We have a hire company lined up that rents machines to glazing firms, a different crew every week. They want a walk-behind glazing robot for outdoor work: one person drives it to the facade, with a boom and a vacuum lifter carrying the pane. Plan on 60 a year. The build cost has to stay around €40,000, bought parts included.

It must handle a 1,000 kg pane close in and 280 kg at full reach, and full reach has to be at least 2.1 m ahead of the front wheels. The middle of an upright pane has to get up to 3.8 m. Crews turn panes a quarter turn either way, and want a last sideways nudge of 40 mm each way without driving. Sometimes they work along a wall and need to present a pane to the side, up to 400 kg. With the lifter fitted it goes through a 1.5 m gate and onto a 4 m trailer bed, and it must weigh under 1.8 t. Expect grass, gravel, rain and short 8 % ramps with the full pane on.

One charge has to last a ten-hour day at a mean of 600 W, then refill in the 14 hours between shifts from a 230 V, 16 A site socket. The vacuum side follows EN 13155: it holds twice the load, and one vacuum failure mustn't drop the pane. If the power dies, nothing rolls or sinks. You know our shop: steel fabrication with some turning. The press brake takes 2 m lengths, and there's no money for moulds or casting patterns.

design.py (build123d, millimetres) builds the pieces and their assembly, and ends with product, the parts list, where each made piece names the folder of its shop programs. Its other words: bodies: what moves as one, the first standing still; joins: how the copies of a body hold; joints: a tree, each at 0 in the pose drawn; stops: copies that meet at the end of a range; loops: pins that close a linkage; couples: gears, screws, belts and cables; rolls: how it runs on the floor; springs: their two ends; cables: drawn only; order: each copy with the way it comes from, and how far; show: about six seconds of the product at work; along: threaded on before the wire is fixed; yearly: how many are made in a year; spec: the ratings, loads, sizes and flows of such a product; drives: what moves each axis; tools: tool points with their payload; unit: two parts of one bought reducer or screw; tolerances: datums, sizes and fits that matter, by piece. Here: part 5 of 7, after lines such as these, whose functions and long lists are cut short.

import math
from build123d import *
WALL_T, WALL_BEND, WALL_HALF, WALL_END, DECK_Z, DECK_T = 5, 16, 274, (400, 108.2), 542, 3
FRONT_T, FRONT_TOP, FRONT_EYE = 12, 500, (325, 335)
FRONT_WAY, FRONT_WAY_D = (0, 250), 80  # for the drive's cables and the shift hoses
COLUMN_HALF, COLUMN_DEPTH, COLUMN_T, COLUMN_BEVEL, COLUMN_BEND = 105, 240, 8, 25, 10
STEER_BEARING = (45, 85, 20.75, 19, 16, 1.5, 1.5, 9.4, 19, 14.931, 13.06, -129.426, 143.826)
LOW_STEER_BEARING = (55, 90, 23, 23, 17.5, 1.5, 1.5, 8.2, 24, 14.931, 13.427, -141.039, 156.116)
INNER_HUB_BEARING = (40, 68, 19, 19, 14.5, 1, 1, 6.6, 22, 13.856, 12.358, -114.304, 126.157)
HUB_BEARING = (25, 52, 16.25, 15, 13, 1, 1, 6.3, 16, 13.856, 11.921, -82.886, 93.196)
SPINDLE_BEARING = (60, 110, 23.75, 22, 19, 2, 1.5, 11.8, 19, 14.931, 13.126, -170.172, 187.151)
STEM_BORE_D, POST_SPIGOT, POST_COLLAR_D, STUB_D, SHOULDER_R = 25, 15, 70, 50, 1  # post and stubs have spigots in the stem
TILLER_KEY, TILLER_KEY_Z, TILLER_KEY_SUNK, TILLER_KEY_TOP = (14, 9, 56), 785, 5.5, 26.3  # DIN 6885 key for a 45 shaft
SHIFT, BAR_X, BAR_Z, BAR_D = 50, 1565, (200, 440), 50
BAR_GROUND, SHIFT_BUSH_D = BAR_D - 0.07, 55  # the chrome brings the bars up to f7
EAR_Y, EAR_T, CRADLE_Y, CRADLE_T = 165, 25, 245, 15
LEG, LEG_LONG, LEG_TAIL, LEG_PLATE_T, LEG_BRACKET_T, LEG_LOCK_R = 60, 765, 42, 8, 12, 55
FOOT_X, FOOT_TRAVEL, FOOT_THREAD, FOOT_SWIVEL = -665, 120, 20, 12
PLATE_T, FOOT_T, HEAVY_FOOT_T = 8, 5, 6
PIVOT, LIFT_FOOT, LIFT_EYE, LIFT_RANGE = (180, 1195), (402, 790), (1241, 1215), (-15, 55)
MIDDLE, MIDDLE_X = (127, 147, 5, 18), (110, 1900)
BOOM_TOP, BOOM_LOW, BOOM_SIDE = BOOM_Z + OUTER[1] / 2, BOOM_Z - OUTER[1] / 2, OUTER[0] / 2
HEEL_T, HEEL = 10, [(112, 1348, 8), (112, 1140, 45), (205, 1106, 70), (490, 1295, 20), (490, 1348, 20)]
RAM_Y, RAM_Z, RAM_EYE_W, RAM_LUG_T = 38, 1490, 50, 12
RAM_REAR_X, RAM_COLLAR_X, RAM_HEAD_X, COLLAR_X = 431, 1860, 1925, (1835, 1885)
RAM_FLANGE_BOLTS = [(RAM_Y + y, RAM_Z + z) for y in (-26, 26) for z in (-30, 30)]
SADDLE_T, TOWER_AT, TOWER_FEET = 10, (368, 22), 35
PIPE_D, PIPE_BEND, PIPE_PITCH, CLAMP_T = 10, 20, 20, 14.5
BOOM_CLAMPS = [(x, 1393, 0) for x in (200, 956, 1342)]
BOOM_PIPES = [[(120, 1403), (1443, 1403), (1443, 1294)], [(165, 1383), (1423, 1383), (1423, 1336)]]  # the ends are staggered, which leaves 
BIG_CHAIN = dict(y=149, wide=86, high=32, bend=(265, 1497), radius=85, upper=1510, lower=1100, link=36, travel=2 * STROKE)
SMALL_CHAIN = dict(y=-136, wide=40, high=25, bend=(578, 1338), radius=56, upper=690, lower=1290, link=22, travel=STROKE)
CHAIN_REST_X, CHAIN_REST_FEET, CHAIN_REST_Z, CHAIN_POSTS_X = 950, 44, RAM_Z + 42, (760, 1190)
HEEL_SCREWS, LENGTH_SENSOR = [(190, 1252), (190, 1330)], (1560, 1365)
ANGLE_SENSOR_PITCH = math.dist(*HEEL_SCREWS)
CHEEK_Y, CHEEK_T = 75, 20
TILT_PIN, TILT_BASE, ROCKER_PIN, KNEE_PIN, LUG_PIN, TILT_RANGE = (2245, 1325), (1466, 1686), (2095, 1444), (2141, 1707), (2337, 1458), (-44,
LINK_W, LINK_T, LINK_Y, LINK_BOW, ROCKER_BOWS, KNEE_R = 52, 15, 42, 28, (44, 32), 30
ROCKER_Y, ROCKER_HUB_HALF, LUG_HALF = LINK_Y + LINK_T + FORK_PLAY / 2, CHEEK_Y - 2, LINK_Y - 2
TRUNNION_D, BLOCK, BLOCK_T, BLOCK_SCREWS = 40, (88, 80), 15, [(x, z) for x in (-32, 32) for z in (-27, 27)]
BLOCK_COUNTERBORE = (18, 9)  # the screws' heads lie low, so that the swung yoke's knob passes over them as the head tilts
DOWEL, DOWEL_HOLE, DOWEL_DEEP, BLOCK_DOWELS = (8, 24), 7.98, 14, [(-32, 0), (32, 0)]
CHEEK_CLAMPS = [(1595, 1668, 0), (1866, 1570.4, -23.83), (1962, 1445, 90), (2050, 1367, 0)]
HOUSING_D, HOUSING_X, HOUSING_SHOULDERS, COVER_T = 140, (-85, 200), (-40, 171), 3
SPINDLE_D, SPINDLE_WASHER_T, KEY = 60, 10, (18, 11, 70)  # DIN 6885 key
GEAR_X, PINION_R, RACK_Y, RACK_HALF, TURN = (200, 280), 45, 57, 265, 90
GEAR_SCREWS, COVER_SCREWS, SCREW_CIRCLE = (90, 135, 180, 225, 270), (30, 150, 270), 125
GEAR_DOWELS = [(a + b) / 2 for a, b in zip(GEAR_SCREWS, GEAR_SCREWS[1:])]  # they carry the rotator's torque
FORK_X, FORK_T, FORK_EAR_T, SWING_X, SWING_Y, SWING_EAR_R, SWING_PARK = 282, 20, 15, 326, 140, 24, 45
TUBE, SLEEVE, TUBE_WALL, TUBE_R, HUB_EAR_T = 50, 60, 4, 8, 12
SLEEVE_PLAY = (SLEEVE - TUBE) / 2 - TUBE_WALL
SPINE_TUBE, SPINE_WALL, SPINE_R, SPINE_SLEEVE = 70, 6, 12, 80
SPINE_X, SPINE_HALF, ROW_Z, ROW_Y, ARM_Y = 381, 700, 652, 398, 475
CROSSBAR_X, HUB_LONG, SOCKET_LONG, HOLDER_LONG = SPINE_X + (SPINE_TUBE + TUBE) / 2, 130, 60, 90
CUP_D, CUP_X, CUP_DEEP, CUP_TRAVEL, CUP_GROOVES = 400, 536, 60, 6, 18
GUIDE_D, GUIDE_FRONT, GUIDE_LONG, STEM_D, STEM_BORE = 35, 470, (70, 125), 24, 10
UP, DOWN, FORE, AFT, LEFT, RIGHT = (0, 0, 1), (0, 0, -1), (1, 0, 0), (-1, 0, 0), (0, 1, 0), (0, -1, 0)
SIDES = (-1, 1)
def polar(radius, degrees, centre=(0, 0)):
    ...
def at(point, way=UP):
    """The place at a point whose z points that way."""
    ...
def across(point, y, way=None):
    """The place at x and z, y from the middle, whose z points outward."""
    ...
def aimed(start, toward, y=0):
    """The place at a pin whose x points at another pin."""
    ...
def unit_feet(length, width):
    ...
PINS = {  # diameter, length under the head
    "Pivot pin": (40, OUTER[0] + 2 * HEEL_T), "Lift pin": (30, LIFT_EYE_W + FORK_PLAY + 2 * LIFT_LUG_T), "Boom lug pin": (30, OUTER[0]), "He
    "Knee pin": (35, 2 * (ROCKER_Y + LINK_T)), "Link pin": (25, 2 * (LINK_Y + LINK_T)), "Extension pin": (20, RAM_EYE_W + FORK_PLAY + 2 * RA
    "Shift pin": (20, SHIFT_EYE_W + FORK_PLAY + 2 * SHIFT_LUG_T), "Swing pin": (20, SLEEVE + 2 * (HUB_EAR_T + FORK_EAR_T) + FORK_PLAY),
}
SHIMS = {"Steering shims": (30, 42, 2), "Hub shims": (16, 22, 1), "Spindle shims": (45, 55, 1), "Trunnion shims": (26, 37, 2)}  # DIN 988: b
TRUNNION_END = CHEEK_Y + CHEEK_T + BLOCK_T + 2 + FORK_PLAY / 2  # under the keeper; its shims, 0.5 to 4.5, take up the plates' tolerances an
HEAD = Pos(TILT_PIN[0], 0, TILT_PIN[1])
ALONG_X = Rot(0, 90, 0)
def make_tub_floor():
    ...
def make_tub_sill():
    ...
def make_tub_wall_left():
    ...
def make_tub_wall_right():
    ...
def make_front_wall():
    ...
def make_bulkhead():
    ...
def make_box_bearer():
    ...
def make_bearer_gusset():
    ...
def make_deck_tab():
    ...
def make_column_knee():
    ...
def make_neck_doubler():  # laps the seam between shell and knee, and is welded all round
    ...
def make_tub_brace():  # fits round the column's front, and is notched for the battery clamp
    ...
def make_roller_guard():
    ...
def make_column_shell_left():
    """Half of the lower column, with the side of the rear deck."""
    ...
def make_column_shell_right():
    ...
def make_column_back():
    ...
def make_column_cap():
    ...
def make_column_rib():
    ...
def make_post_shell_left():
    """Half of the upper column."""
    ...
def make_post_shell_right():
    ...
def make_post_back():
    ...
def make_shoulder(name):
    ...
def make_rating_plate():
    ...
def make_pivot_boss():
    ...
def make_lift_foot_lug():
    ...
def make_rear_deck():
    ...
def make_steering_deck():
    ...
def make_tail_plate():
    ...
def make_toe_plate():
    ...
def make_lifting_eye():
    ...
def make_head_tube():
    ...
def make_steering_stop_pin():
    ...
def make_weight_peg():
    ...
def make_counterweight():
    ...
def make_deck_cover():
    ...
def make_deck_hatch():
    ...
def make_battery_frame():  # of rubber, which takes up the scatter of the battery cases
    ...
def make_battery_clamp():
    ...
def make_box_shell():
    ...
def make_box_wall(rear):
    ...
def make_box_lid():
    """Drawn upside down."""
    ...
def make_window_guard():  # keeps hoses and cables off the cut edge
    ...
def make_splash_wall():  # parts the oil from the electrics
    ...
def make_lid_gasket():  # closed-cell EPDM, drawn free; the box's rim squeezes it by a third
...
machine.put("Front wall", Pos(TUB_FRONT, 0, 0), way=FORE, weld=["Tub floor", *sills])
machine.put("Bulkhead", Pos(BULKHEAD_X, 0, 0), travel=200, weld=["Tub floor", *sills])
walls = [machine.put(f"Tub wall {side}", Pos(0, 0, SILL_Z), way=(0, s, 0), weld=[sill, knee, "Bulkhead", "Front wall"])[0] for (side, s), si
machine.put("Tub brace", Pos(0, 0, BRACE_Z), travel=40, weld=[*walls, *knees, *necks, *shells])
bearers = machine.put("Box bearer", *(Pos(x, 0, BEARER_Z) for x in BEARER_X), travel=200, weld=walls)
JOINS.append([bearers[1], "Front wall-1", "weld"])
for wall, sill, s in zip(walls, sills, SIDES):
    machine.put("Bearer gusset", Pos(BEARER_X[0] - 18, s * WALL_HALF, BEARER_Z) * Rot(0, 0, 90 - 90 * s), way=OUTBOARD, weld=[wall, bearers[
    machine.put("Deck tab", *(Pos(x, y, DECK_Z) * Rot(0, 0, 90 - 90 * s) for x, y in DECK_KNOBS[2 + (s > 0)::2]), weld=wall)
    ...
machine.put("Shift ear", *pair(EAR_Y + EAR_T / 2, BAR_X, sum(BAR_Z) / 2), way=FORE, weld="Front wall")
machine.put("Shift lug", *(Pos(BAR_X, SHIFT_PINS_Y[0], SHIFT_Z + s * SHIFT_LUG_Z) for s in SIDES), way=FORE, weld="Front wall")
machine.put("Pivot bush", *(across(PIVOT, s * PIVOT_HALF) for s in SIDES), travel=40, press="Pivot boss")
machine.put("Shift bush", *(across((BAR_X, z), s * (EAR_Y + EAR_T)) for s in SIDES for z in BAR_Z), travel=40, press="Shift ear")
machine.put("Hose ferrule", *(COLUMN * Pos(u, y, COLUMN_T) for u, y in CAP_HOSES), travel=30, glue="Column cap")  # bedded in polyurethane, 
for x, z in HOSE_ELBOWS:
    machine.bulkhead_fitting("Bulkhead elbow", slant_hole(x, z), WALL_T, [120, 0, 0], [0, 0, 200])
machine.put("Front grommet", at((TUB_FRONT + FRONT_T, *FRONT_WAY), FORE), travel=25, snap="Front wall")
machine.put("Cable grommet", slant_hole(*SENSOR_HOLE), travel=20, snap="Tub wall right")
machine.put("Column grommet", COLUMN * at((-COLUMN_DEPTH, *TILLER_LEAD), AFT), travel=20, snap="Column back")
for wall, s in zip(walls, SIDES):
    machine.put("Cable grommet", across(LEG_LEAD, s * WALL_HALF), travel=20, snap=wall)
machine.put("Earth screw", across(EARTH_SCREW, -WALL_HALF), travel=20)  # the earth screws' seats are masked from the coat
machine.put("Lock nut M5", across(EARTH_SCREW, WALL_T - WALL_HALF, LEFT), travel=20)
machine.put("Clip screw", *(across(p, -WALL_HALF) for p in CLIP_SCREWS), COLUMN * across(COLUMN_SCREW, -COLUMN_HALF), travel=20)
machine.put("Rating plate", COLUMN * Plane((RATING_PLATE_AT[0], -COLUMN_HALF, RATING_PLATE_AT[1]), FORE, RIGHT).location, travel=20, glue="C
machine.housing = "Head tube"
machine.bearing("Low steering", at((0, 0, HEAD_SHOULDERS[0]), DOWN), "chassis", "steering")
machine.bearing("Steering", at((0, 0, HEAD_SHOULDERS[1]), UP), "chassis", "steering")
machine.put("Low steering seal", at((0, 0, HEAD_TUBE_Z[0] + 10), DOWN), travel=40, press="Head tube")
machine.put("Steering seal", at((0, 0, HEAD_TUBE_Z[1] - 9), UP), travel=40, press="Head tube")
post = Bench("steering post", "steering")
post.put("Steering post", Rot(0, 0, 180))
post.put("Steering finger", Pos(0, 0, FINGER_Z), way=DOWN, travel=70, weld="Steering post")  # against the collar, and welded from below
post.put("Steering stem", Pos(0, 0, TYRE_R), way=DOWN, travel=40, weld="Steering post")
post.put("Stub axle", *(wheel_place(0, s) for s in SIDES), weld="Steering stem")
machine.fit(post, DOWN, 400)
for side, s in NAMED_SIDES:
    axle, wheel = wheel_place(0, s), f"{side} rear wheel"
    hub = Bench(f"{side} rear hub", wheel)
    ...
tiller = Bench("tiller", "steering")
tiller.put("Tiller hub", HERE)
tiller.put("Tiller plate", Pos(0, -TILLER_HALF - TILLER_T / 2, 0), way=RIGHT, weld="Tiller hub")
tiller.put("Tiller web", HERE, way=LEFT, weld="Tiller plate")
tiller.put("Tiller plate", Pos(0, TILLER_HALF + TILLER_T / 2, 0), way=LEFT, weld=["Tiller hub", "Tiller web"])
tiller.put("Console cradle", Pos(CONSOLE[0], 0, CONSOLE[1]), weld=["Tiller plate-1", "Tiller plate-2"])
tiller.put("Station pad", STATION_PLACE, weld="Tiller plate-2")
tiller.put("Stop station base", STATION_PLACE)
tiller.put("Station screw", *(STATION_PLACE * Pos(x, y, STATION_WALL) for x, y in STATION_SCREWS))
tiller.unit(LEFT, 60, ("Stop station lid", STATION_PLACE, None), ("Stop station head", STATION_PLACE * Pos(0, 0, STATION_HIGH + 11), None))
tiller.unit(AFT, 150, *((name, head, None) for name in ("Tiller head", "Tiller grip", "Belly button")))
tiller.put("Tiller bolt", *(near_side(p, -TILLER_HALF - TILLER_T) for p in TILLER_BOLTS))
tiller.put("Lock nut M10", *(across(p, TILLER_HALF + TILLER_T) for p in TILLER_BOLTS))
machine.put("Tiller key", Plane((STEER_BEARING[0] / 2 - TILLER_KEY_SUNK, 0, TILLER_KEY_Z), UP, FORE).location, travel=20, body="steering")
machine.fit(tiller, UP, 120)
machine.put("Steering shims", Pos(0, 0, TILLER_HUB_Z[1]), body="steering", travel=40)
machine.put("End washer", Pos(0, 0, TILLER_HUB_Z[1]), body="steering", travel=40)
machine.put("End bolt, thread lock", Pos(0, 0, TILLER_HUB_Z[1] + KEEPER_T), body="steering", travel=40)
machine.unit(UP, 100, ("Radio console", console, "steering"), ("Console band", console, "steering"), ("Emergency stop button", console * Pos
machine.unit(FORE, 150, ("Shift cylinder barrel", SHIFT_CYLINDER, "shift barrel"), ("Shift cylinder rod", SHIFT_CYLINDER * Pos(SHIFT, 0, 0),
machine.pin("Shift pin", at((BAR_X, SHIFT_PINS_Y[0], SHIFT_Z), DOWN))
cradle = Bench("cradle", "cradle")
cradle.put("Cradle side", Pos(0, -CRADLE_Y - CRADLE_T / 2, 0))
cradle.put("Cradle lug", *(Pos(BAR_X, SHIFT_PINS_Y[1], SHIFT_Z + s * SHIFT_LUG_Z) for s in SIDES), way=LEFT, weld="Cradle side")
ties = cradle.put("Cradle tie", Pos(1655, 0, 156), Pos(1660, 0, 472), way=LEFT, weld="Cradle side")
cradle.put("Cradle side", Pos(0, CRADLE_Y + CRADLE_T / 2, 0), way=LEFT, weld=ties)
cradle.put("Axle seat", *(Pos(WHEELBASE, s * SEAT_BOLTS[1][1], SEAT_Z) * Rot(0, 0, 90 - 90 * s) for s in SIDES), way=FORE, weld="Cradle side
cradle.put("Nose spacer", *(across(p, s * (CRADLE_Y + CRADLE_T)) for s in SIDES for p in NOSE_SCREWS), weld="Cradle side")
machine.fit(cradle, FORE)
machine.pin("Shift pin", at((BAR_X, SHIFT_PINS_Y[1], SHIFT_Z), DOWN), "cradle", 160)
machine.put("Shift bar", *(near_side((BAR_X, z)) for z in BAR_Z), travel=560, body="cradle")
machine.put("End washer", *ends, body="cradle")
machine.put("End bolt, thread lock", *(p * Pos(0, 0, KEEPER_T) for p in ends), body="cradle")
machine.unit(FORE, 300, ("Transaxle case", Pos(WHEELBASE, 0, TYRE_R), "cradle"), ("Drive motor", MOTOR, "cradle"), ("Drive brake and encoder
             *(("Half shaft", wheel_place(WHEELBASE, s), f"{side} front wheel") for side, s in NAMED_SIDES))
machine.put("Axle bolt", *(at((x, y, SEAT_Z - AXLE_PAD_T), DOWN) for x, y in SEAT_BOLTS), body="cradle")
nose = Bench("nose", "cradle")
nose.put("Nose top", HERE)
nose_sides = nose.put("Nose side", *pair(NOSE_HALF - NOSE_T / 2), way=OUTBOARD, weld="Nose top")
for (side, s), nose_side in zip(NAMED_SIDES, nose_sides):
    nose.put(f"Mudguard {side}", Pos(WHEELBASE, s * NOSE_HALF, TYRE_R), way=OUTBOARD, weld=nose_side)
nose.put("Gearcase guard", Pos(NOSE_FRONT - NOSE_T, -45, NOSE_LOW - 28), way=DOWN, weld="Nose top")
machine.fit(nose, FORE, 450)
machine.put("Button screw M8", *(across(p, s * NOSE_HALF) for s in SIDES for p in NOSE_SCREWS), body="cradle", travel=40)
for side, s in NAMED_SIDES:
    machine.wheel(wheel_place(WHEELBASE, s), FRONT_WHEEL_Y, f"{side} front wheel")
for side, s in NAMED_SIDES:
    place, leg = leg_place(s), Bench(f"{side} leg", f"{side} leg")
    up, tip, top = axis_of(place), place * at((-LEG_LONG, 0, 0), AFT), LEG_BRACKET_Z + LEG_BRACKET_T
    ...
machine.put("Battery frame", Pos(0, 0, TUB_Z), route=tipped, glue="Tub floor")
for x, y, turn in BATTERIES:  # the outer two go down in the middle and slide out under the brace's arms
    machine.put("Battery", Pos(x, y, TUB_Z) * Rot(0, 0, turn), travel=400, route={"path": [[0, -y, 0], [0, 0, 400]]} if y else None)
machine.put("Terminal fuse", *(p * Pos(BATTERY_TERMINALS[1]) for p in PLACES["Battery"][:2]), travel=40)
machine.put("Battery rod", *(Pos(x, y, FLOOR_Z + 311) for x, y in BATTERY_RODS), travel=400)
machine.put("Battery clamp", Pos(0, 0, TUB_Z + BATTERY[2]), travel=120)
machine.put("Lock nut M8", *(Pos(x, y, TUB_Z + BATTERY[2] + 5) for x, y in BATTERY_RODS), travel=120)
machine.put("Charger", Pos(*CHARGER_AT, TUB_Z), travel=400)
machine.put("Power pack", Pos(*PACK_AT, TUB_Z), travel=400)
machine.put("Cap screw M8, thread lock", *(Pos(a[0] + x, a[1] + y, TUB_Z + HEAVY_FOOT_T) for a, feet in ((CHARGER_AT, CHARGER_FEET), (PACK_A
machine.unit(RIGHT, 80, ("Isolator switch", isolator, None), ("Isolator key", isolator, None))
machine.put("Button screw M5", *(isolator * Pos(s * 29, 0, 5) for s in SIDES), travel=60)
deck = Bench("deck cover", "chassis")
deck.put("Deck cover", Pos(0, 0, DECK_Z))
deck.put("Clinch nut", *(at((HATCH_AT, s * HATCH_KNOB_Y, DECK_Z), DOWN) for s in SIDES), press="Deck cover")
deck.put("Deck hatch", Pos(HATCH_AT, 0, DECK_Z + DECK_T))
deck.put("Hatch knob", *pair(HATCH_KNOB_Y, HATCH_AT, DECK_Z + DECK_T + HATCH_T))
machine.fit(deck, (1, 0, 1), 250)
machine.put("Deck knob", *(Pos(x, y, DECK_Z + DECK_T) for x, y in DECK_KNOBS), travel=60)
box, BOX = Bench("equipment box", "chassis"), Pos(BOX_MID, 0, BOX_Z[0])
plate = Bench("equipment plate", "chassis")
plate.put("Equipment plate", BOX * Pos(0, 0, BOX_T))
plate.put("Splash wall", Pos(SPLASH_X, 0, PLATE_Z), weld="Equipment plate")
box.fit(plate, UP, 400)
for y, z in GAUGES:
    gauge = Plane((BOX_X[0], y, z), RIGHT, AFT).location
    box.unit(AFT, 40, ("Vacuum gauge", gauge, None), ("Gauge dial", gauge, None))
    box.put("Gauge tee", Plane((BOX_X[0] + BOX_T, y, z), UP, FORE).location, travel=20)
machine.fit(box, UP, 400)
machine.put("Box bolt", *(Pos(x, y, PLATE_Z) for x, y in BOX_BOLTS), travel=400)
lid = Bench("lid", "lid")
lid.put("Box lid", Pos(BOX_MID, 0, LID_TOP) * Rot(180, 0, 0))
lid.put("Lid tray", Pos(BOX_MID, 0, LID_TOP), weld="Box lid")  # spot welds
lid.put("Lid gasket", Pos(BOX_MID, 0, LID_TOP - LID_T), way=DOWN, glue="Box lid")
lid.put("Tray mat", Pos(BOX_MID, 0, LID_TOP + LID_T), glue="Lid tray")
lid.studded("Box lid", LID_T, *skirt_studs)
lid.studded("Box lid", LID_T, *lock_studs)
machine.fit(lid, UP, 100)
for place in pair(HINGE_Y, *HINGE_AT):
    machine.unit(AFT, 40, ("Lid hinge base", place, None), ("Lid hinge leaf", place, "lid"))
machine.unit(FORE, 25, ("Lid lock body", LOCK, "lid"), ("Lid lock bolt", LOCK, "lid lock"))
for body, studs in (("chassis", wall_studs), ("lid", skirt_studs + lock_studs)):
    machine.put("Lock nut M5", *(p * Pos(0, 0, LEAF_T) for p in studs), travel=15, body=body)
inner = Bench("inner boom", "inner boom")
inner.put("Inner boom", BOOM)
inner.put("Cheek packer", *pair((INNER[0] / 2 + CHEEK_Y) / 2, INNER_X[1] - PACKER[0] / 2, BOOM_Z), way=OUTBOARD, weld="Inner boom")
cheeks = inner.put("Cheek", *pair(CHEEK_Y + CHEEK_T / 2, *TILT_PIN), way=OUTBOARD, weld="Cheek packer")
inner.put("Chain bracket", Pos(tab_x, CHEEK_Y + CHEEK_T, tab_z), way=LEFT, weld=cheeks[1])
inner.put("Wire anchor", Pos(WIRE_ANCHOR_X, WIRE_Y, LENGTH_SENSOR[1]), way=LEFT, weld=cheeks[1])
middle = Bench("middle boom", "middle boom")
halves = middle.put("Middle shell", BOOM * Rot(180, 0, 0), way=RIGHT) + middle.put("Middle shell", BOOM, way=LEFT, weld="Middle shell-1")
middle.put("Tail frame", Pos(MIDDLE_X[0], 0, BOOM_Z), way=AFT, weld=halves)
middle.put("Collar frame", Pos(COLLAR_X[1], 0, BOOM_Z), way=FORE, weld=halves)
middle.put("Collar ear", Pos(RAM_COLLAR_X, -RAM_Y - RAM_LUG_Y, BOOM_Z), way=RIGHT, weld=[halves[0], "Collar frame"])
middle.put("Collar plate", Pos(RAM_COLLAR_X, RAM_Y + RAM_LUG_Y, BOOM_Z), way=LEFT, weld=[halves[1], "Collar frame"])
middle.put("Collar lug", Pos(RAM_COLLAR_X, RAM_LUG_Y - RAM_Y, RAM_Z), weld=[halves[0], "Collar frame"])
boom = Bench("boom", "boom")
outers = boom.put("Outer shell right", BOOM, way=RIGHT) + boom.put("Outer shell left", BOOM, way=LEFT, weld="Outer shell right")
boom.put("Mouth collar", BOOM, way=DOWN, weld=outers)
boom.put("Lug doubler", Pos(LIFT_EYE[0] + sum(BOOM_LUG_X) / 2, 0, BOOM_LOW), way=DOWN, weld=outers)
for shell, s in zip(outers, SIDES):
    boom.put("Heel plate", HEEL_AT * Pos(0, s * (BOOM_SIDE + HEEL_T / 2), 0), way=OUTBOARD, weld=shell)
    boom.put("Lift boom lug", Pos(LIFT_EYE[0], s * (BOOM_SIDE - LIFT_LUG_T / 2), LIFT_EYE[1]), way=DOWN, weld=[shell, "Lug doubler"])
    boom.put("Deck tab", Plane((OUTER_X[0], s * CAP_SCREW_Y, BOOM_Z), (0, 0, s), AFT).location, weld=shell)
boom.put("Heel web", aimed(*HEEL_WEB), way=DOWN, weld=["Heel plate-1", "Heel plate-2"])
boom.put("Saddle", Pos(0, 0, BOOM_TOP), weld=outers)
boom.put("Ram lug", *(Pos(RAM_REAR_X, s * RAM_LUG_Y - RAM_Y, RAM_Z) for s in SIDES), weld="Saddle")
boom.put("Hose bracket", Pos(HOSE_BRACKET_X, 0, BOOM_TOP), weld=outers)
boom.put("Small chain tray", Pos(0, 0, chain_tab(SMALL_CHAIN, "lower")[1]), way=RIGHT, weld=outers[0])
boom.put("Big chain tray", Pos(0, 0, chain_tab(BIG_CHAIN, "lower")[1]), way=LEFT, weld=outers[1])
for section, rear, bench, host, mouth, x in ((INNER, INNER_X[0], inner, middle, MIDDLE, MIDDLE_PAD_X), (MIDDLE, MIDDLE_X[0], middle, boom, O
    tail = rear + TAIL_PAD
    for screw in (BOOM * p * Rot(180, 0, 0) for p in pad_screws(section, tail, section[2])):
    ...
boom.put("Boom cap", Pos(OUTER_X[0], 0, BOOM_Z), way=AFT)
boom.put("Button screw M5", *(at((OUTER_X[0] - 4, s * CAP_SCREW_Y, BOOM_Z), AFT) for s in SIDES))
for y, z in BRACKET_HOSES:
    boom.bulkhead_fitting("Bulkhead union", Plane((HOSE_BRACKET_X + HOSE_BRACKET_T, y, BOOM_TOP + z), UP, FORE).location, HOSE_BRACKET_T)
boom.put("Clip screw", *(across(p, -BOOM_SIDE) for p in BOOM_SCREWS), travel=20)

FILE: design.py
FIRST, SECOND = Pos(RAM_COLLAR_X, -RAM_Y, RAM_Z) * Rot(0, 0, 180), Pos(COLLAR_X[1], RAM_Y, RAM_Z)
boom.fit(valved_cylinder("First", "First extension", "Extension valve", FIRST), UP, 160)
boom.pin("Extension pin", near_side((RAM_REAR_X, RAM_Z), -RAM_Y))
boom.pin("Extension pin", near_side((RAM_COLLAR_X, RAM_Z), -RAM_Y), "middle boom")
boom.fit(valved_cylinder("Second", "Second extension", "Second holding valve", SECOND, bodies=("middle boom", "second rod"),
                         more=[("Second extension eye block", SECOND * eye_place("Second", 1), "inner boom")]), UP, 350)
boom.put("Chain rest", Pos(CHAIN_REST_X, RAM_Y, CHAIN_REST_Z), body="middle boom")
boom.put("Chain post", *(Pos(x, RAM_Y, CHAIN_REST_Z) for x in CHAIN_POSTS_X), body="middle boom")
boom.put("Cap screw M6", *(SECOND * Pos(p) * Pos(0, 0, 2) for p in CHAIN_REST_BOSSES), body="middle boom")
boom.put("Flange screw", *(at((MIDDLE_X[1], y, z), FORE) for y, z in RAM_FLANGE_BOLTS), body="middle boom", travel=30)
boom.flagged_pin("Head pin", (RAM_HEAD_X, RAM_Z), "inner boom")
machine.fit(boom, UP, 250)
machine.flagged_pin("Pivot pin", PIVOT, "boom")
LIFT = aimed(LIFT_FOOT, LIFT_EYE)
machine.fit(valved_cylinder("Lift", "Lift cylinder", "Lift holding valve", LIFT, ["Lift bush"] * 2), (1, 0, -0.45), 110)
machine.flagged_pin("Lift pin", LIFT_FOOT, "chassis")
machine.flagged_pin("Boom lug pin", LIFT_EYE, "boom")

# Rotator, tilt linkage
carrier, SPINDLE_AT = Bench("carrier", "carrier"), HEAD * ALONG_X
carrier.housing = carrier.put("Rotator housing", SPINDLE_AT)[0]
carrier.put("Trunnion", *(HEAD * at((0, 0, 0), (0, s, 0)) for s in SIDES), weld="Rotator housing")
carrier.put("Carrier lug", HEAD, weld="Rotator housing")
carrier.put("Lug boss", near_side(LUG_PIN), weld="Carrier lug")
carrier.put("Link bush", *(across(LUG_PIN, s * LUG_HALF) for s in SIDES), press="Lug boss")
carrier.bearing("Spindle", HEAD * at((HOUSING_SHOULDERS[0], 0, 0), AFT), "carrier", "rotor")
carrier.bearing("Spindle", HEAD * at((HOUSING_SHOULDERS[1], 0, 0), FORE), "carrier", "rotor")
carrier.put("Dowel", *(HEAD * on_housing(GEAR_X[0] - DOWEL[1] / 2, a, FORE) for a in GEAR_DOWELS), travel=30, press="Rotator housing")
carrier.unit(FORE, 60, ("Rotator body", HEAD, None), ("Rotator pinion", HEAD, "rotor"), ("Rotator rack", HEAD * Pos(KEY_X, RACK_Y, 0), "rack"))
carrier.put("Rotator screw", *(HEAD * on_housing(GEAR_X[1] - 14, a, FORE) for a in GEAR_SCREWS))
fork = Bench("fork", "rotor")
fork.put("Fork back", HEAD * Pos(FORK_X, 0, 0))
fork.put("Spindle", SPINDLE_AT, way=AFT, weld="Fork back")
fork.put("Fork ear", *(HEAD * Pos(SWING_X, 0, s * (FORK_EAR_Z + FORK_EAR_T / 2)) for s in SIDES), way=FORE, weld="Fork back")
fork.put("Spindle key", HEAD * Pos(KEY_X, 0, SPINDLE_D / 2 - KEY_SUNK))
carrier.fit(fork, FORE, 400)
end = HEAD * at((HOUSING_SHOULDERS[0] - SPINDLE_BEARING[2], 0, 0), AFT)
carrier.put("Spindle shims", end, body="rotor")
carrier.put("Spindle washer", end, body="rotor")
carrier.put("Spindle bolt, thread lock", end * Pos(0, 0, SPINDLE_WASHER_T), body="rotor")
cover, TILT_SENSOR = Bench("rotator cover", "carrier"), HEAD * Pos(HOUSING_X[0] - COVER_T, 0, 0) * Rot(0, 0, 90)  # between the cheeks
cover.put("Rotator cover", HEAD * Pos(HOUSING_X[0], 0, 0))
sensor_studs = [TILT_SENSOR * at((0, 0, s * ANGLE_SENSOR_PITCH / 2), LEFT) for s in SIDES]
cover.studded("Rotator cover", COVER_T, *sensor_studs)
cover.put("Tilt angle sensor", TILT_SENSOR, way=AFT, travel=30)
cover.put("Lock nut M5", *(p * Pos(0, 0, FOOT_T) for p in sensor_studs), travel=30)
carrier.fit(cover, AFT, 60)
carrier.put("Button screw M6", *(HEAD * on_housing(HOUSING_X[0] - COVER_T, a, AFT) for a in COVER_SCREWS))
carrier.put("Rotator holding valve", HEAD, way=LEFT)
carrier.put("Port screw", *(HEAD * p * Pos(0, 0, VALVE_GRIP) for p in RACK_VALVE_SCREWS))
SWING_SWITCH = HEAD * Pos(SWING_X, 0, FORK_EAR_Z + FORK_EAR_T)
carrier.put("Swing switch", SWING_SWITCH, travel=30, body="rotor")  # the hub ear leaves it at 10 degrees of swing
carrier.put("Hose block", HEAD * Pos(0, 0, -HOUSING_D / 2), way=DOWN)
carrier.put("Valve screw", *(HEAD * at((x, 0, -HOUSING_D / 2 - 44), DOWN) for x in HOSE_BLOCK_SCREWS_X))
machine.fit(carrier, UP, 400)
for side, s in NAMED_SIDES:
    seat = HEAD * Plane((0, s * (CHEEK_Y + CHEEK_T), 0), FORE, (0, s, 0)).location
    bearing = Bench(f"{side} trunnion bearing", "inner boom")
    bearing.put("Trunnion block", seat)
    bearing.put("Trunnion bush", seat * Pos(0, 0, BLOCK_T), press="Trunnion block")
    machine.fit(bearing, (0, s, 0))
    machine.put("Dowel", *(seat * Pos(x, y, -DOWEL[1] / 2) for x, y in BLOCK_DOWELS), body="inner boom", travel=40, press=[cheeks[s > 0], "Trunnion block"])  # reamed through block and cheek
    machine.put("Block screw", *(seat * Pos(x, y, BLOCK_T - BLOCK_COUNTERBORE[1]) for x, y in BLOCK_SCREWS), body="inner boom")
    machine.put("Trunnion shims", across(TILT_PIN, s * TRUNNION_END), body="carrier", travel=25)
    machine.keeper(across(TILT_PIN, s * TRUNNION_END), True, "carrier")
rocker = Bench("rocker", "rocker")
rocker.put("Rocker hub", near_side(ROCKER_PIN))
rocker.put("Rocker", *(aimed(ROCKER_PIN, KNEE_PIN, s * (ROCKER_Y + LINK_T / 2)) for s in SIDES), way=OUTBOARD, weld="Rocker hub")
rocker.put("Link bush", *(across(ROCKER_PIN, s * ROCKER_HUB_HALF) for s in SIDES), press="Rocker hub")
machine.fit(rocker, UP)
machine.flagged_pin("Head pin", ROCKER_PIN, "inner boom")
TILT = aimed(TILT_BASE, KNEE_PIN)
machine.fit(valved_cylinder("Tilt", "Tilt cylinder", "Tilt holding valve", TILT, ["Link bush", "Knee bush"]), UP, 150)
machine.flagged_pin("Head pin", TILT_BASE, "inner boom")
for side, s in NAMED_SIDES:
    link = Bench(f"{side} tilt link", f"{side} link")
    link.put("Tilt link", aimed(KNEE_PIN, LUG_PIN, s * (LINK_Y + LINK_T / 2)))
    link.put("Tilt link bush", across(KNEE_PIN, s * LINK_Y, (0, -s, 0)), travel=30, press="Tilt link")
    machine.fit(link, UP, 330)
machine.flagged_pin("Knee pin", KNEE_PIN, "rocker")
machine.flagged_pin("Link pin", LUG_PIN, "left link")

# Pipes, energy chains, sensors and signal tower
for body, wall, clamps, lines, names in (("boom", BOOM_SIDE, BOOM_CLAMPS, BOOM_PIPES, list(PIPE_LINES)[:2]), ("inner boom", CHEEK_Y + CHEEK_T, CHEEK_CLAMPS, CHEEK_PIPES, list(PIPE_LINES)[2:])):
    y = -wall - CLAMP_T
    seats = [Pos(x, y, z) * Rot(0, -turn, 0) * Rot(90, 0, 0) for x, z, turn in clamps]
    bases = machine.put("Pipe clamp half", *seats, body=body, travel=60)
    for name, line in zip(names, lines):
        pipe = Bench(name, body)
        pipe.put(name, Pos(line[0][0], y, line[0][1]), clamp=bases)
        for (x, z), (x0, z0), fitting in ((line[0], line[1], "Pipe union"), (line[-1], line[-2], "Pipe elbow" if body == "boom" else "Vacuum coupler")):
            pipe.put(fitting, Plane((x, y, z), FORE if x == x0 else LEFT, (x - x0, 0, z - z0)).location, crimp=name)  # a cutting ring under its nut
        machine.fit(pipe, RIGHT, 12)
    machine.put("Pipe clamp half", *(p * Rot(180, 0, 0) for p in seats), way=RIGHT, body=body, travel=60)
    machine.put("Pipe clamp screw", *(p * Pos(0, 0, CLAMP_T) for p in seats), body=body, travel=60)
for name, chain, moving in (("Small energy chain", SMALL_CHAIN, "first barrel"), ("Big energy chain", BIG_CHAIN, "inner boom")):
    place = Pos(0, chain["y"], 0)
    machine.unit((0, math.copysign(1, chain["y"]), 0), 150, (f"{name} lower run", place, "boom"), (f"{name} upper run", place, moving))
    for run, body in (("lower", "boom"), ("upper", moving)):
        x, z = chain_tab(chain, run)
        for y in chain_screws(chain):
            if body == "first barrel":
                machine.put("Cap screw M6", at((x, y, z - 3), DOWN), body=body, travel=30)
            else:
                machine.put("Chain screw", Pos(x, y, z + 3), body=body, travel=30)
                machine.put("Lock nut M6", at((x, y, z - (3 if run == "lower" else 5)), DOWN), body=body, travel=20)
tower = Pos(*TOWER_AT, BOOM_TOP + SADDLE_T)
machine.unit(UP, 100, ("Signal tower", tower, "boom"), *((name, tower * Pos(0, 0, z), "boom") for name, z in zip(("Tower lens green", "Tower lens", "Tower lens"), TOWER_LENSES)))
machine.put("Cap screw M5", *(tower * Pos(s * TOWER_FEET, 0, 5) for s in SIDES), body="boom", travel=260)
for name, s, thick in (("Chart plate", -1, 1.5), ("Boom angle sensor", 1, 5)):
    machine.put(name, Pos(HEEL_SCREWS[0][0], s * (BOOM_SIDE + HEEL_T), (HEEL_SCREWS[0][1] + HEEL_SCREWS[1][1]) / 2), way=OUTBOARD, body="boom")
    machine.put("Button screw M5", *(across(p, s * (BOOM_SIDE + HEEL_T + thick)) for p in HEEL_SCREWS), body="boom")
machine.put("Boom length encoder", Pos(LENGTH_SENSOR[0], BOOM_SIDE, LENGTH_SENSOR[1]), way=LEFT, body="boom")
machine.put("Button screw M5", *(across((LENGTH_SENSOR[0] + x, LENGTH_SENSOR[1] + z), BOOM_SIDE + FOOT_T) for x, z in unit_feet(110, 80)), body="boom")

# Yoke: hub, spine, arms and crossbars are one weldment.
yoke, SPINE = Bench("yoke", "yoke"), HEAD * Pos(SPINE_X, 0, 0)
yoke.put("Hub sleeve", SPINE * Pos(SLEEVE_PLAY, 0, 0))
sockets = yoke.put("Short sleeve", *(SPINE * Plane((SLEEVE_PLAY, s * SOCKET_Y, 0), FORE, (0, s, 0)).location for s in SIDES), weld="Hub sleeve")
yoke.put("Hub ear", *(HEAD * Pos(SWING_X, 0, s * (SLEEVE + HUB_EAR_T) / 2) for s in SIDES), way=AFT, weld=["Hub sleeve", *sockets])
yoke.put("Spine", SPINE, travel=800, weld="Hub sleeve")
for socket, s in zip(sockets, SIDES):
    yoke.put("Yoke arm", SPINE * Plane((0, 0, 0), FORE, (0, s, 0)).location, weld=socket)
for s in SIDES:
    yoke.put("Crossbar", HEAD * Plane((CROSSBAR_X, 0, s * ROW_Z), FORE, (0, -s, 0)).location, way=FORE, weld="Spine")
yoke.put("Spine plug", *(SPINE * Plane((0, 0, s * SPINE_HALF), FORE, (0, 0, s)).location for s in SIDES), press="Spine")
CUPS = []  # body, spring, guide, cup plate, place of the guide's front, length of the guide

for row, x, y, z, up, bar in (("upper", CROSSBAR_X, ROW_Y, ROW_Z, 1, "Crossbar"), ("middle", SPINE_X, ARM_Y, 0, -1, "Yoke arm"), ("lower", CROSSBAR_X, ROW_Y, -ROW_Z, -1, "Crossbar")):
    size, length = ("long", GUIDE_LONG[1]) if row == "middle" else ("short", GUIDE_LONG[0])
    for side, s in NAMED_SIDES:
        body, holder = f"{row} {side} cup", Bench(f"{row} {side} holder", "yoke")
        sleeve = HEAD * Plane((x - SLEEVE_PLAY, s * y, z - up * SLEEVE_PLAY), FORE, (0, -up, 0)).location
        front = HEAD * Pos(GUIDE_FRONT, s * y, z + up * ((SLEEVE + GUIDE_D) / 2 - SLEEVE_PLAY)) * ALONG_X
        corner = sleeve * at((*polar(SLEEVE_CORNER, 225), 0), (-1, -1, 0))
        tube = holder.put("Holder sleeve", sleeve)
        guide = holder.put(f"Stem guide {size}", front, way=(0, 0, up), weld=tube)[0]
        holder.put("Knob boss", corner, weld=tube)
        spring = holder.put("Cup spring", front)[0]
        holder.put(f"Cup stem {size}", front * Pos(0, 0, CUP_TRAVEL), body=body, travel=170)
        plate = holder.unit(FORE, 60, *((name, front * Pos(0, 0, CUP_TRAVEL), body) for name in ("Cup plate", "Suction cup")))[0]
        JOINS.append([plate, nearest("Suction cup", front), "glue"])  # the rubber is vulcanised to its disc
        holder.put("Stem fitting", front * at((0, 0, -length), DOWN), body=body)
        yoke.fit(holder, (0, s, 0), 120)
        yoke.put("Holder knob", corner * Pos(0, 0, TUBE_CORNER - SLEEVE_CORNER + 30), travel=60)
        yoke.put("Tube plug", HEAD * Plane((x, s * (y + HOLDER_LONG / 2), z), FORE, (0, s, 0)).location, travel=40, press=f"{bar}-{1 + (s > 0 if row == 'middle' else up > 0)}")
        CUPS.append((body, spring, guide, plate, front, length))
MANIFOLD = SPINE * Pos(-SPINE_TUBE / 2, 0, MANIFOLD_Z)
yoke.put("Vacuum manifold", MANIFOLD, way=AFT)
yoke.put("Manifold screw", *(MANIFOLD * at((-6, 0, s * 28), AFT) for s in SIDES))
machine.fit(yoke, FORE)
machine.pin("Swing pin", HEAD * at((SWING_X, -SWING_Y, 0), DOWN), "rotor")
machine.put("Swing lock pin", HEAD * Pos(SWING_X, SWING_Y, PINS["Swing pin"][1] / 2), body="swing lock")


def placed(name, piece):
    return [place * piece for place in PLACES[name]]


if __name__ == "__main__":
    assembly = Compound(children=[
        *placed("Tub floor", make_tub_floor()),  # Tub floor
        *placed("Tub sill", make_tub_sill()),  # Tub sill
        *placed("Tub wall left", make_tub_wall_left()),  # Tub wall left
        *placed("Tub wall right", make_tub_wall_right()),  # Tub wall right
        *placed("Front wall", make_front_wall()),  # Front wall
        *placed("Bulkhead", make_bulkhead()),  # Bulkhead
        *placed("Box bearer", make_box_bearer()),  # Box bearer
        *placed("Bearer gusset", make_bearer_gusset()),  # Bearer gusset
        *placed("Deck tab", make_deck_tab()),  # Deck tab
        *placed("Roller guard", make_roller_guard()),  # Roller guard
        *placed("Column knee", make_column_knee()),  # Column knee
        *placed("Neck doubler", make_neck_doubler()),  # Neck doubler
        *placed("Tub brace", make_tub_brace()),  # Tub brace
        *placed("Column rib", make_column_rib()),  # Column rib
        *placed("Column shell left", make_column_shell_left()),  # Column shell left
        *placed("Column shell right", make_column_shell_right()),  # Column shell right
        *placed("Column back", make_column_back()),  # Column back
        *placed("Column cap", make_column_cap()),  # Column cap
        *placed("Post shell left", make_post_shell_left()),  # Post shell left
        *placed("Post shell right", make_post_shell_right()),  # Post shell right
        *placed("Post back", make_post_back()),  # Post back
        *placed("Column shoulder", make_shoulder("Column shoulder")),  # Column shoulder
        *placed("Corner shoulder", make_shoulder("Corner shoulder")),  # Corner shoulder
        *placed("Front shoulder", make_shoulder("Front shoulder")),  # Front shoulder
        *placed("Rating plate", make_rating_plate()),  # Rating plate
        *placed("Pivot boss", make_pivot_boss()),  # Pivot boss
        *placed("Lift foot lug", make_lift_foot_lug()),  # Lift foot lug
        *placed("Rear deck", make_rear_deck()),  # Rear deck
        *placed("Steering deck", make_steering_deck()),  # Steering deck
        *placed("Tail plate", make_tail_plate()),  # Tail plate
        *placed("Toe plate", make_toe_plate()),  # Toe plate
        *placed("Lifting eye", make_lifting_eye()),  # Lifting eye
        *placed("Head tube", make_head_tube()),  # Head tube
        *placed("Steering stop pin", make_steering_stop_pin()),  # Steering stop pin
        *placed("Weight peg", make_weight_peg()),  # Weight peg
        *placed("Counterweight", make_counterweight()),  # Counterweight
        *placed("Deck cover", make_deck_cover()),  # Deck cover
        *placed("Deck hatch", make_deck_hatch()),  # Deck hatch
        *placed("Battery frame", make_battery_frame()),  # Battery frame
        *placed("Battery clamp", make_battery_clamp()),  # Battery clamp
        *placed("Box shell", make_box_shell()),  # Box shell
        *placed("Box back", make_box_wall(True)),  # Box back
        *placed("Box front", make_box_wall(False)),  # Box front
        *placed("Box lid", make_box_lid()),  # Box lid
        *placed("Lid gasket", make_lid_gasket()),  # Lid gasket
        *placed("Lid tray", make_lid_tray()),  # Lid tray
        *placed("Equipment plate", make_equipment_plate()),  # Equipment plate
        *placed("Splash wall", make_splash_wall()),  # Splash wall
        *placed("Window guard", make_window_guard()),  # Window guard
        *placed("Driver board", make_driver_board()),  # Driver board
        *placed("Shift ear", make_shift_ear()),  # Shift ear
        *placed("Shift lug", make_shift_lug()),  # Shift lug
        *placed("Cradle lug", make_cradle_lug()),  # Cradle lug
        *placed("Cradle side", make_cradle_side()),  # Cradle side
        *placed("Cradle tie", make_cradle_tie()),  # Cradle tie
        *placed("Axle seat", make_axle_seat()),  # Axle seat
        *placed("Shift bar", make_shift_bar()),  # Shift bar
        *placed("Nose spacer", make_nose_spacer()),  # Nose spacer
        *placed("Nose top", make_nose_top()),  # Nose top
        *placed("Nose side", make_nose_side()),  # Nose side
        *placed("Mudguard left", make_mudguard_left()),  # Mudguard left
        *placed("Mudguard right", make_mudguard_right()),  # Mudguard right
        *placed("Gearcase guard", make_gearcase_guard()),  # Gearcase guard
        *placed("Steering stem", make_steering_stem()),  # Steering stem
        *placed("Steering post", make_steering_post()),  # Steering post
        *placed("Steering finger", make_steering_finger()),  # Steering finger
        *placed("Stub axle", make_stub_axle()),  # Stub axle
        *placed("Rear hub", make_rear_hub()),  # Rear hub
        *placed("Tiller hub", make_tiller_hub()),  # Tiller hub
        *placed("Tiller plate", make_tiller_plate()),  # Tiller plate
        *placed("Tiller web", make_tiller_web()),  # Tiller web
        *placed("Console cradle", make_console_cradle()),  # Console cradle
        *placed("Station pad", make_station_pad()),  # Station pad
        *placed("Leg bracket top", make_leg_bracket_top()),  # Leg bracket top
        *placed("Leg bracket low", make_leg_bracket_low()),  # Leg bracket low
        *placed("Leg stop", make_leg_stop()),  # Leg stop
        *placed("Leg tube", make_leg_tube()),  # Leg tube
        *placed("Leg quadrant", make_leg_quadrant()),  # Leg quadrant
        *placed("Leg cap", make_leg_cap()),  # Leg cap
        *placed("Foot pad", make_foot_pad()),  # Foot pad
        *placed("Roller axle", make_roller_axle()),  # Roller axle
        *placed("Leg roller", make_leg_roller()),  # Leg roller
        *placed("Outer shell left", make_outer_shell_left()),  # Outer shell left
        *placed("Outer shell right", make_outer_shell_right()),  # Outer shell right
        *placed("Middle shell", make_middle_shell()),  # Middle shell
        *placed("Tail frame", make_tail_frame()),  # Tail frame
        *placed("Inner boom", make_inner_boom()),  # Inner boom
        *placed("Mouth pad", make_mouth_pad()),  # Mouth pad
        *placed("Tail pad", make_tail_pad()),  # Tail pad
        *placed("Pad key", make_pad_key()),  # Pad key
        *placed("Pad shim", make_pad_shim()),  # Pad shim
        *placed("Mouth collar", make_mouth_collar()),  # Mouth collar
        *placed("Boom cap", make_boom_cap()),  # Boom cap
        *placed("Heel plate", make_heel_plate()),  # Heel plate
        *placed("Chart plate", make_chart_plate()),  # Chart plate
        *placed("Heel web", make_heel_web()),  # Heel web
        *placed("Lift boom lug", make_lift_boom_lug()),  # Lift boom lug
        *placed("Lug doubler", make_lug_doubler()),  # Lug doubler
        *placed("Saddle", make_saddle()),  # Saddle

        *placed("Ram lug", make_ram_lug()),  # Ram lug
        *placed("Hose bracket", make_hose_bracket()),  # Hose bracket
        *placed("Big chain tray", make_big_chain_tray()),  # Big chain tray
        *placed("Small chain tray", make_small_chain_tray()),  # Small chain tray
        *placed("Chain bracket", make_chain_bracket()),  # Chain bracket
        *placed("Chain rest", make_chain_rest()),  # Chain rest
        *placed("Chain post", make_chain_post()),  # Chain post
        *placed("Collar frame", make_collar_frame()),  # Collar frame
        *placed("Collar ear", make_collar_ear()),  # Collar ear
        *placed("Collar plate", make_collar_plate()),  # Collar plate
        *placed("Collar lug", make_collar_lug()),  # Collar lug
        *placed("Extension pipe upper", make_pipe("Extension pipe upper")),  # Extension pipe upper
        *placed("Extension pipe lower", make_pipe("Extension pipe lower")),  # Extension pipe lower
        *placed("Vacuum pipe blue", make_pipe("Vacuum pipe blue")),  # Vacuum pipe blue
        *placed("Vacuum pipe red", make_pipe("Vacuum pipe red")),  # Vacuum pipe red
        *placed("Cheek", make_cheek()),  # Cheek
        *placed("Cheek packer", make_cheek_packer()),  # Cheek packer
        *placed("Wire anchor", make_wire_anchor()),  # Wire anchor
        *placed("Trunnion block", make_trunnion_block()),  # Trunnion block
        *placed("Rocker", make_rocker()),  # Rocker
        *placed("Rocker hub", make_rocker_hub()),  # Rocker hub
        *placed("Tilt link", make_tilt_link()),  # Tilt link
        *placed("Rotator housing", make_rotator_housing()),  # Rotator housing
        *placed("Rotator cover", make_rotator_cover()),  # Rotator cover
        *placed("Trunnion", make_trunnion()),  # Trunnion
        *placed("Carrier lug", make_carrier_lug()),  # Carrier lug
        *placed("Lug boss", make_lug_boss()),  # Lug boss
        *placed("Spindle", make_spindle()),  # Spindle
        *placed("Fork back", make_fork_back()),  # Fork back
        *placed("Fork ear", make_fork_ear()),  # Fork ear
        *placed("Hub ear", make_hub_ear()),  # Hub ear
        *placed("Hub sleeve", make_sleeve(SPINE_SLEEVE, HUB_LONG)),  # Hub sleeve
        *placed("Short sleeve", make_sleeve(SLEEVE, SOCKET_LONG)),  # Short sleeve
        *placed("Spine", make_spine()),  # Spine
        *placed("Crossbar", make_crossbar()),  # Crossbar
        *placed("Yoke arm", make_yoke_arm()),  # Yoke arm
        *placed("Holder sleeve", make_holder_sleeve()),  # Holder sleeve
        *placed("Knob boss", make_knob_boss()),  # Knob boss
        *placed("Stem guide short", make_stem_guide(GUIDE_LONG[0])),  # Stem guide short
        *placed("Stem guide long", make_stem_guide(GUIDE_LONG[1])),  # Stem guide long
        *placed("Cup stem short", make_cup_stem(GUIDE_LONG[0])),  # Cup stem short
        *placed("Cup stem long", make_cup_stem(GUIDE_LONG[1])),  # Cup stem long
        *placed("Cup spring", make_cup_spring()),  # Cup spring
        *placed("Pivot pin", make_pin("Pivot pin")),  # Pivot pin
        *placed("Lift pin", make_pin("Lift pin")),  # Lift pin
        *placed("Boom lug pin", make_pin("Boom lug pin")),  # Boom lug pin
        *placed("Knee pin", make_pin("Knee pin")),  # Knee pin
        *placed("Head pin", make_pin("Head pin")),  # Head pin
        *placed("Link pin", make_pin("Link pin")),  # Link pin
        *placed("Extension pin", make_pin("Extension pin")),  # Extension pin
        *placed("Leg pin", make_pin("Leg pin")),  # Leg pin
        *placed("Shift pin", make_pin("Shift pin")),  # Shift pin
        *placed("Swing pin", make_pin("Swing pin")),  # Swing pin
        *placed("Pin flag", make_pin_flag()),  # Pin flag
        *placed("Keeper small", make_keeper(38)),  # Keeper small
        *placed("Keeper large", make_keeper(52)),  # Keeper large
        *placed("Hub washer", make_end_washer(38, 11)),  # Hub washer
        *placed("Weight washer", make_end_washer(45, 13)),  # Weight washer
        *placed("End washer", make_end_washer(60, 13)),  # End washer
        *placed("Spindle washer", make_end_washer(76, 17, SPINDLE_WASHER_T)),  # Spindle washer
        *placed("Rim", make_rim()),  # Rim
        *placed("Tyre", make_tyre()),  # Tyre
        *placed("Transaxle case", make_transaxle_case()),  # Transaxle case
        *placed("Drive motor", make_drive_motor()),  # Drive motor
        *placed("Drive brake and encoder", make_drive_brake()),  # Drive brake and encoder
        *placed("Half shaft", make_half_shaft()),  # Half shaft
        *placed("Steering bearing cup", make_bearing_cup(STEER_BEARING)),  # Steering bearing cup
        *placed("Steering bearing cone", make_bearing_cone(STEER_BEARING)),  # Steering bearing cone
        *placed("Low steering bearing cup", make_bearing_cup(LOW_STEER_BEARING)),  # Low steering bearing cup
        *placed("Low steering bearing cone", make_bearing_cone(LOW_STEER_BEARING)),  # Low steering bearing cone
        *placed("Inner hub bearing cup", make_bearing_cup(INNER_HUB_BEARING)),  # Inner hub bearing cup
        *placed("Inner hub bearing cone", make_bearing_cone(INNER_HUB_BEARING)),  # Inner hub bearing cone
        *placed("Hub bearing cup", make_bearing_cup(HUB_BEARING)),  # Hub bearing cup
        *placed("Hub bearing cone", make_bearing_cone(HUB_BEARING)),  # Hub bearing cone
        *placed("Spindle bearing cup", make_bearing_cup(SPINDLE_BEARING)),  # Spindle bearing cup
        *placed("Spindle bearing cone", make_bearing_cone(SPINDLE_BEARING)),  # Spindle bearing cone
        *placed("Steering seal", make_shaft_seal(60, 85, 8)),  # Steering seal
        *placed("Low steering seal", make_shaft_seal(POST_COLLAR_D, LOW_STEER_BEARING[1], 10)),  # Low steering seal
        *placed("Hub seal", make_shaft_seal(STUB_D, INNER_HUB_BEARING[1], 8)),  # Hub seal
        *placed("Pivot bush", make_flanged_bush(40, 44, 26, 53, 2)),  # Pivot bush
        *placed("Trunnion bush", make_flanged_bush(40, 44, 16, 53, 2)),  # Trunnion bush
        *placed("Link bush", make_flanged_bush(25, 28, 16.5, 35, 1.5)),  # Link bush
        *placed("Tilt link bush", make_flanged_bush(35, 39, 16, 47, 2)),  # Tilt link bush
        *placed("Lift bush", make_ring(30.05, 34, 25)),  # Lift bush
        *placed("Knee bush", make_ring(35.05, 39, 30)),  # Knee bush
        *placed("Shift bush", make_ring(BAR_D + 0.05, SHIFT_BUSH_D, EAR_T)),  # Shift bush
        *placed("Steering shims", make_ring(*SHIMS["Steering shims"])),  # Steering shims
        *placed("Hub shims", make_ring(*SHIMS["Hub shims"])),  # Hub shims
        *placed("Spindle shims", make_ring(*SHIMS["Spindle shims"])),  # Spindle shims
        *placed("Trunnion shims", make_ring(*SHIMS["Trunnion shims"])),  # Trunnion shims
        *placed("Dowel", make_dowel()),  # Dowel
        *placed("Grease nipple", make_grease_nipple()),  # Grease nipple
        *placed("Hose ferrule", make_hose_ferrule()),  # Hose ferrule
        *placed("Front grommet", make_grommet(FRONT_WAY_D - 10, FRONT_WAY_D, FRONT_T)),  # Front grommet
        *placed("Column grommet", make_grommet(13, 18, COLUMN_T)),  # Column grommet
        *placed("Hub cap", make_hub_cap()),  # Hub cap
        *placed("Cable grommet", make_grommet(5, 10, WALL_T)),  # Cable grommet
        *placed("Spindle key", make_key(*KEY)),  # Spindle key
        *placed("Tiller key", make_key(*TILLER_KEY)),  # Tiller key
        *placed("Holder knob", make_star_knob(50, 34, 10, 30, 7)),  # Holder knob
        *placed("Hatch knob", make_star_knob(36, 22, 6, 20)),  # Hatch knob
        *placed("Deck knob", make_star_knob(25, 16, 5, 10)),  # Deck knob
        *placed("Foot knob", make_star_knob(60, 34, FOOT_THREAD, 0)),  # Foot knob
        *placed("Screw foot", make_screw_foot()),  # Screw foot
        *placed("Foot base", make_foot_base()),  # Foot base
        *placed("Leg lock body", make_plunger_body()),  # Leg lock body
        *placed("Leg lock plunger", make_plunger_pin()),  # Leg lock plunger
        *placed("Swing lock pin", make_lock_pin()),  # Swing lock pin
        *placed("Tube plug", make_tube_plug()),  # Tube plug
        *placed("Spine plug", make_tube_plug(SPINE_TUBE, SPINE_WALL, SPINE_R)),  # Spine plug
        *placed("Lid hinge base", make_hinge_base()),  # Lid hinge base
        *placed("Lid hinge leaf", make_hinge_leaf()),  # Lid hinge leaf
        *placed("Lid lock body", make_lock_body()),  # Lid lock body
        *placed("Lid lock bolt", make_lock_bolt()),  # Lid lock bolt
        *placed("Board standoff", make_standoff()),  # Board standoff
        *placed("Lift cylinder barrel", make_barrel("Lift")),  # Lift cylinder barrel
        *placed("Lift cylinder rod", make_piston_rod("Lift")),  # Lift cylinder rod
        *placed("Lift holding valve", make_holding_valve("Lift")),  # Lift holding valve
        *placed("Tilt cylinder barrel", make_barrel("Tilt")),  # Tilt cylinder barrel
        *placed("Tilt cylinder rod", make_piston_rod("Tilt")),  # Tilt cylinder rod
        *placed("Tilt holding valve", make_holding_valve("Tilt")),  # Tilt holding valve
        *placed("Shift cylinder barrel", make_shift_ram_barrel()),  # Shift cylinder barrel
        *placed("Shift cylinder rod", make_shift_ram_rod()),  # Shift cylinder rod
        *placed("First extension barrel", make_barrel("First")),  # First extension barrel
        *placed("First extension rod", make_piston_rod("First")),  # First extension rod
        *placed("Extension valve", make_extension_valve()),  # Extension valve
        *placed("Second extension barrel", make_barrel("Second")),  # Second extension barrel
        *placed("Second extension rod", make_piston_rod("Second")),  # Second extension rod
        *placed("Second extension eye block", make_eye_block()),  # Second extension eye block
        *placed("Second holding valve", make_holding_valve("Second")),  # Second holding valve
        *placed("Rotator body", make_rotator_body()),  # Rotator body
        *placed("Rotator pinion", make_rotator_pinion()),  # Rotator pinion
        *placed("Rotator rack", make_rotator_rack()),  # Rotator rack
        *placed("Rotator holding valve", make_rotator_valve()),  # Rotator holding valve
        *placed("Hose block", make_hose_block()),  # Hose block
        *placed("Power pack", make_power_pack()),  # Power pack
        *placed("Pipe clamp half", make_pipe_clamp_half()),  # Pipe clamp half
        *placed("Pipe union", make_pipe_fitting("union")),  # Pipe union
        *placed("Pipe elbow", make_pipe_fitting("elbow")),  # Pipe elbow
        *placed("Vacuum coupler", make_pipe_fitting("coupler")),  # Vacuum coupler
        *placed("Bulkhead union", make_bulkhead_fitting(False)),  # Bulkhead union
        *placed("Bulkhead elbow", make_bulkhead_fitting(True)),  # Bulkhead elbow
        *placed("Bulkhead nut", make_bulkhead_nut()),  # Bulkhead nut
        *placed("Big energy chain lower run", make_chain_links(BIG_CHAIN, "lower")),  # Big energy chain lower run
        *placed("Big energy chain upper run", make_chain_links(BIG_CHAIN, "upper")),  # Big energy chain upper run
        *placed("Small energy chain lower run", make_chain_links(SMALL_CHAIN, "lower")),  # Small energy chain lower run
        *placed("Small energy chain upper run", make_chain_links(SMALL_CHAIN, "upper")),  # Small energy chain upper run
        *placed("Cup plate", make_cup_plate()),  # Cup plate
        *placed("Suction cup", make_cup_rubber()),  # Suction cup
        *placed("Stem fitting", make_stem_fitting()),  # Stem fitting
        *placed("Vacuum manifold", make_vacuum_manifold()),  # Vacuum manifold
        *placed("Vacuum gauge", make_vacuum_gauge()),  # Vacuum gauge
        *placed("Gauge dial", make_gauge_dial()),  # Gauge dial
        *placed("Gauge tee", make_gauge_tee()),  # Gauge tee
        *placed("Vacuum alarm", make_vacuum_alarm()),  # Vacuum alarm
        *placed("Battery", make_battery()),  # Battery
        *placed("Terminal fuse", make_terminal_fuse()),  # Terminal fuse
        *placed("Charger", make_charger()),  # Charger
        *placed("Traction inverter", make_box_unit("Traction inverter")),  # Traction inverter
        *placed("Pump controller", make_box_unit("Pump controller")),  # Pump controller
        *placed("Main contactor", make_box_unit("Main contactor")),  # Main contactor
        *placed("Fuse block", make_box_unit("Fuse block")),  # Fuse block
        *placed("Machine controller", make_box_unit("Machine controller")),  # Machine controller
        *placed("Valve bank", make_box_unit("Valve bank")),  # Valve bank
        *placed("Vacuum pump", make_box_unit("Vacuum pump")),  # Vacuum pump
        *placed("Vacuum valve", make_box_unit("Vacuum valve")),  # Vacuum valve
        *placed("Vacuum reservoir", make_box_unit("Vacuum reservoir")),  # Vacuum reservoir
        *placed("Radio receiver", make_wall_unit()),  # Radio receiver
        *placed("Telematics unit", make_wall_unit()),  # Telematics unit
        *placed("Aerial", make_aerial()),  # Aerial
        *placed("Charging inlet base", make_inlet_base()),  # Charging inlet base
        *placed("Charging inlet sleeve", make_inlet_sleeve()),  # Charging inlet sleeve
        *placed("Isolator switch", make_isolator_body()),  # Isolator switch
        *placed("Isolator key", make_isolator_key()),  # Isolator key
        *placed("Signal tower", make_signal_tower()),  # Signal tower
        *placed("Tower lens", make_tower_lens()),  # Tower lens
        *placed("Tower lens green", make_tower_lens()),  # Tower lens green
        *placed("Boom angle sensor", make_angle_sensor()),  # Boom angle sensor
        *placed("Tilt angle sensor", make_angle_sensor()),  # Tilt angle sensor
        *placed("Boom length encoder", make_length_sensor()),  # Boom length encoder
        *placed("Leg switch", make_proximity_switch(LEG_BRACKET_T)),  # Leg switch
        *placed("Swing switch", make_proximity_switch(FORK_EAR_T)),  # Swing switch
        *placed("Stop station base", make_station_base()),  # Stop station base
        *placed("Stop station lid", make_station_lid()),  # Stop station lid
        *placed("Stop station head", make_station_head()),  # Stop station head
        *placed("Tiller head", make_tiller_head()),  # Tiller head
        *placed("Tiller grip", make_tiller_grip()),  # Tiller grip
        *placed("Belly button", make_belly_button()),  # Belly button
        *placed("Radio console", make_console_case()),  # Radio console
        *placed("Console band", make_console_band()),  # Console band
        *placed("Emergency stop button", make_stop_button()),  # Emergency stop button
        *placed("Tray mat", make_tray_mat()),  # Tray mat
        *placed("Keeper screw", make_fastener("Keeper screw")),  # Keeper screw
        *placed("Mouth pad screw", make_fastener("Mouth pad screw")),  # Mouth pad screw
        *placed("Tail pad screw, thread lock", make_fastener("Tail pad screw, thread lock")),  # Tail pad screw, thread lock
        *placed("Button screw M8", make_fastener("Button screw M8")),  # Button screw M8
        *placed("Button screw M6", make_fastener("Button screw M6")),  # Button screw M6
        *placed("Button screw M5", make_fastener("Button screw M5")),  # Button screw M5
        *placed("Cap screw M5", make_fastener("Cap screw M5")),  # Cap screw M5
        *placed("Cap screw M6", make_fastener("Cap screw M6")),  # Cap screw M6
        *placed("Cap screw M8, thread lock", make_fastener("Cap screw M8, thread lock")),  # Cap screw M8, thread lock
        *placed("Chain screw", make_fastener("Chain screw")),  # Chain screw
        *placed("Pipe clamp screw", make_fastener("Pipe clamp screw")),  # Pipe clamp screw
        *placed("Valve screw", make_fastener("Valve screw")),  # Valve screw
        *placed("Port screw", make_fastener("Port screw")),  # Port screw
        *placed("Flange screw", make_fastener("Flange screw")),  # Flange screw
        *placed("Rotator screw", make_fastener("Rotator screw")),  # Rotator screw
        *placed("Block screw", make_fastener("Block screw")),  # Block screw
        *placed("Board screw", make_fastener("Board screw")),  # Board screw
        *placed("Box bolt", make_fastener("Box bolt")),  # Box bolt
        *placed("Hub bolt, thread lock", make_fastener("Hub bolt, thread lock")),  # Hub bolt, thread lock
        *placed("Wheel bolt", make_fastener("Wheel bolt")),  # Wheel bolt
        *placed("End bolt, thread lock", make_fastener("End bolt, thread lock")),  # End bolt, thread lock
        *placed("Axle bolt", make_fastener("Axle bolt")),  # Axle bolt
        *placed("Spindle bolt, thread lock", make_fastener("Spindle bolt, thread lock")),  # Spindle bolt, thread lock
        *placed("Clip screw", make_fastener("Clip screw")),  # Clip screw
        *placed("Tiller bolt", make_fastener("Tiller bolt")),  # Tiller bolt
        *placed("Lock nut M10", make_fastener("Lock nut M10")),  # Lock nut M10
        *placed("Lock nut M8", make_fastener("Lock nut M8")),  # Lock nut M8
        *placed("Clinch nut", make_fastener("Clinch nut")),  # Clinch nut
        *placed("Battery rod", make_fastener("Battery rod")),  # Battery rod
        *placed("Clinch stud", make_fastener("Clinch stud")),  # Clinch stud
        *placed("Station screw", make_fastener("Station screw")),  # Station screw
        *placed("Unit screw", make_fastener("Unit screw")),  # Unit screw
        *placed("Manifold screw", make_fastener("Manifold screw")),  # Manifold screw
        *placed("Earth screw", make_fastener("Earth screw")),  # Earth screw
        *placed("Lock nut M5", make_fastener("Lock nut M5")),  # Lock nut M5
        *placed("Lock nut M6", make_fastener("Lock nut M6")),  # Lock nut M6
        *placed("Aerial nut", make_fastener("Aerial nut")),  # Aerial nut
    ])


# ---------------------------------------------------------------- product

S355, S235, DC01, C45, CRMO, SHAFT = "structural steel S355", "mild steel S235", "steel DC01", "steel C45", "alloy steel 42CrMo4", "hardened shaft steel"
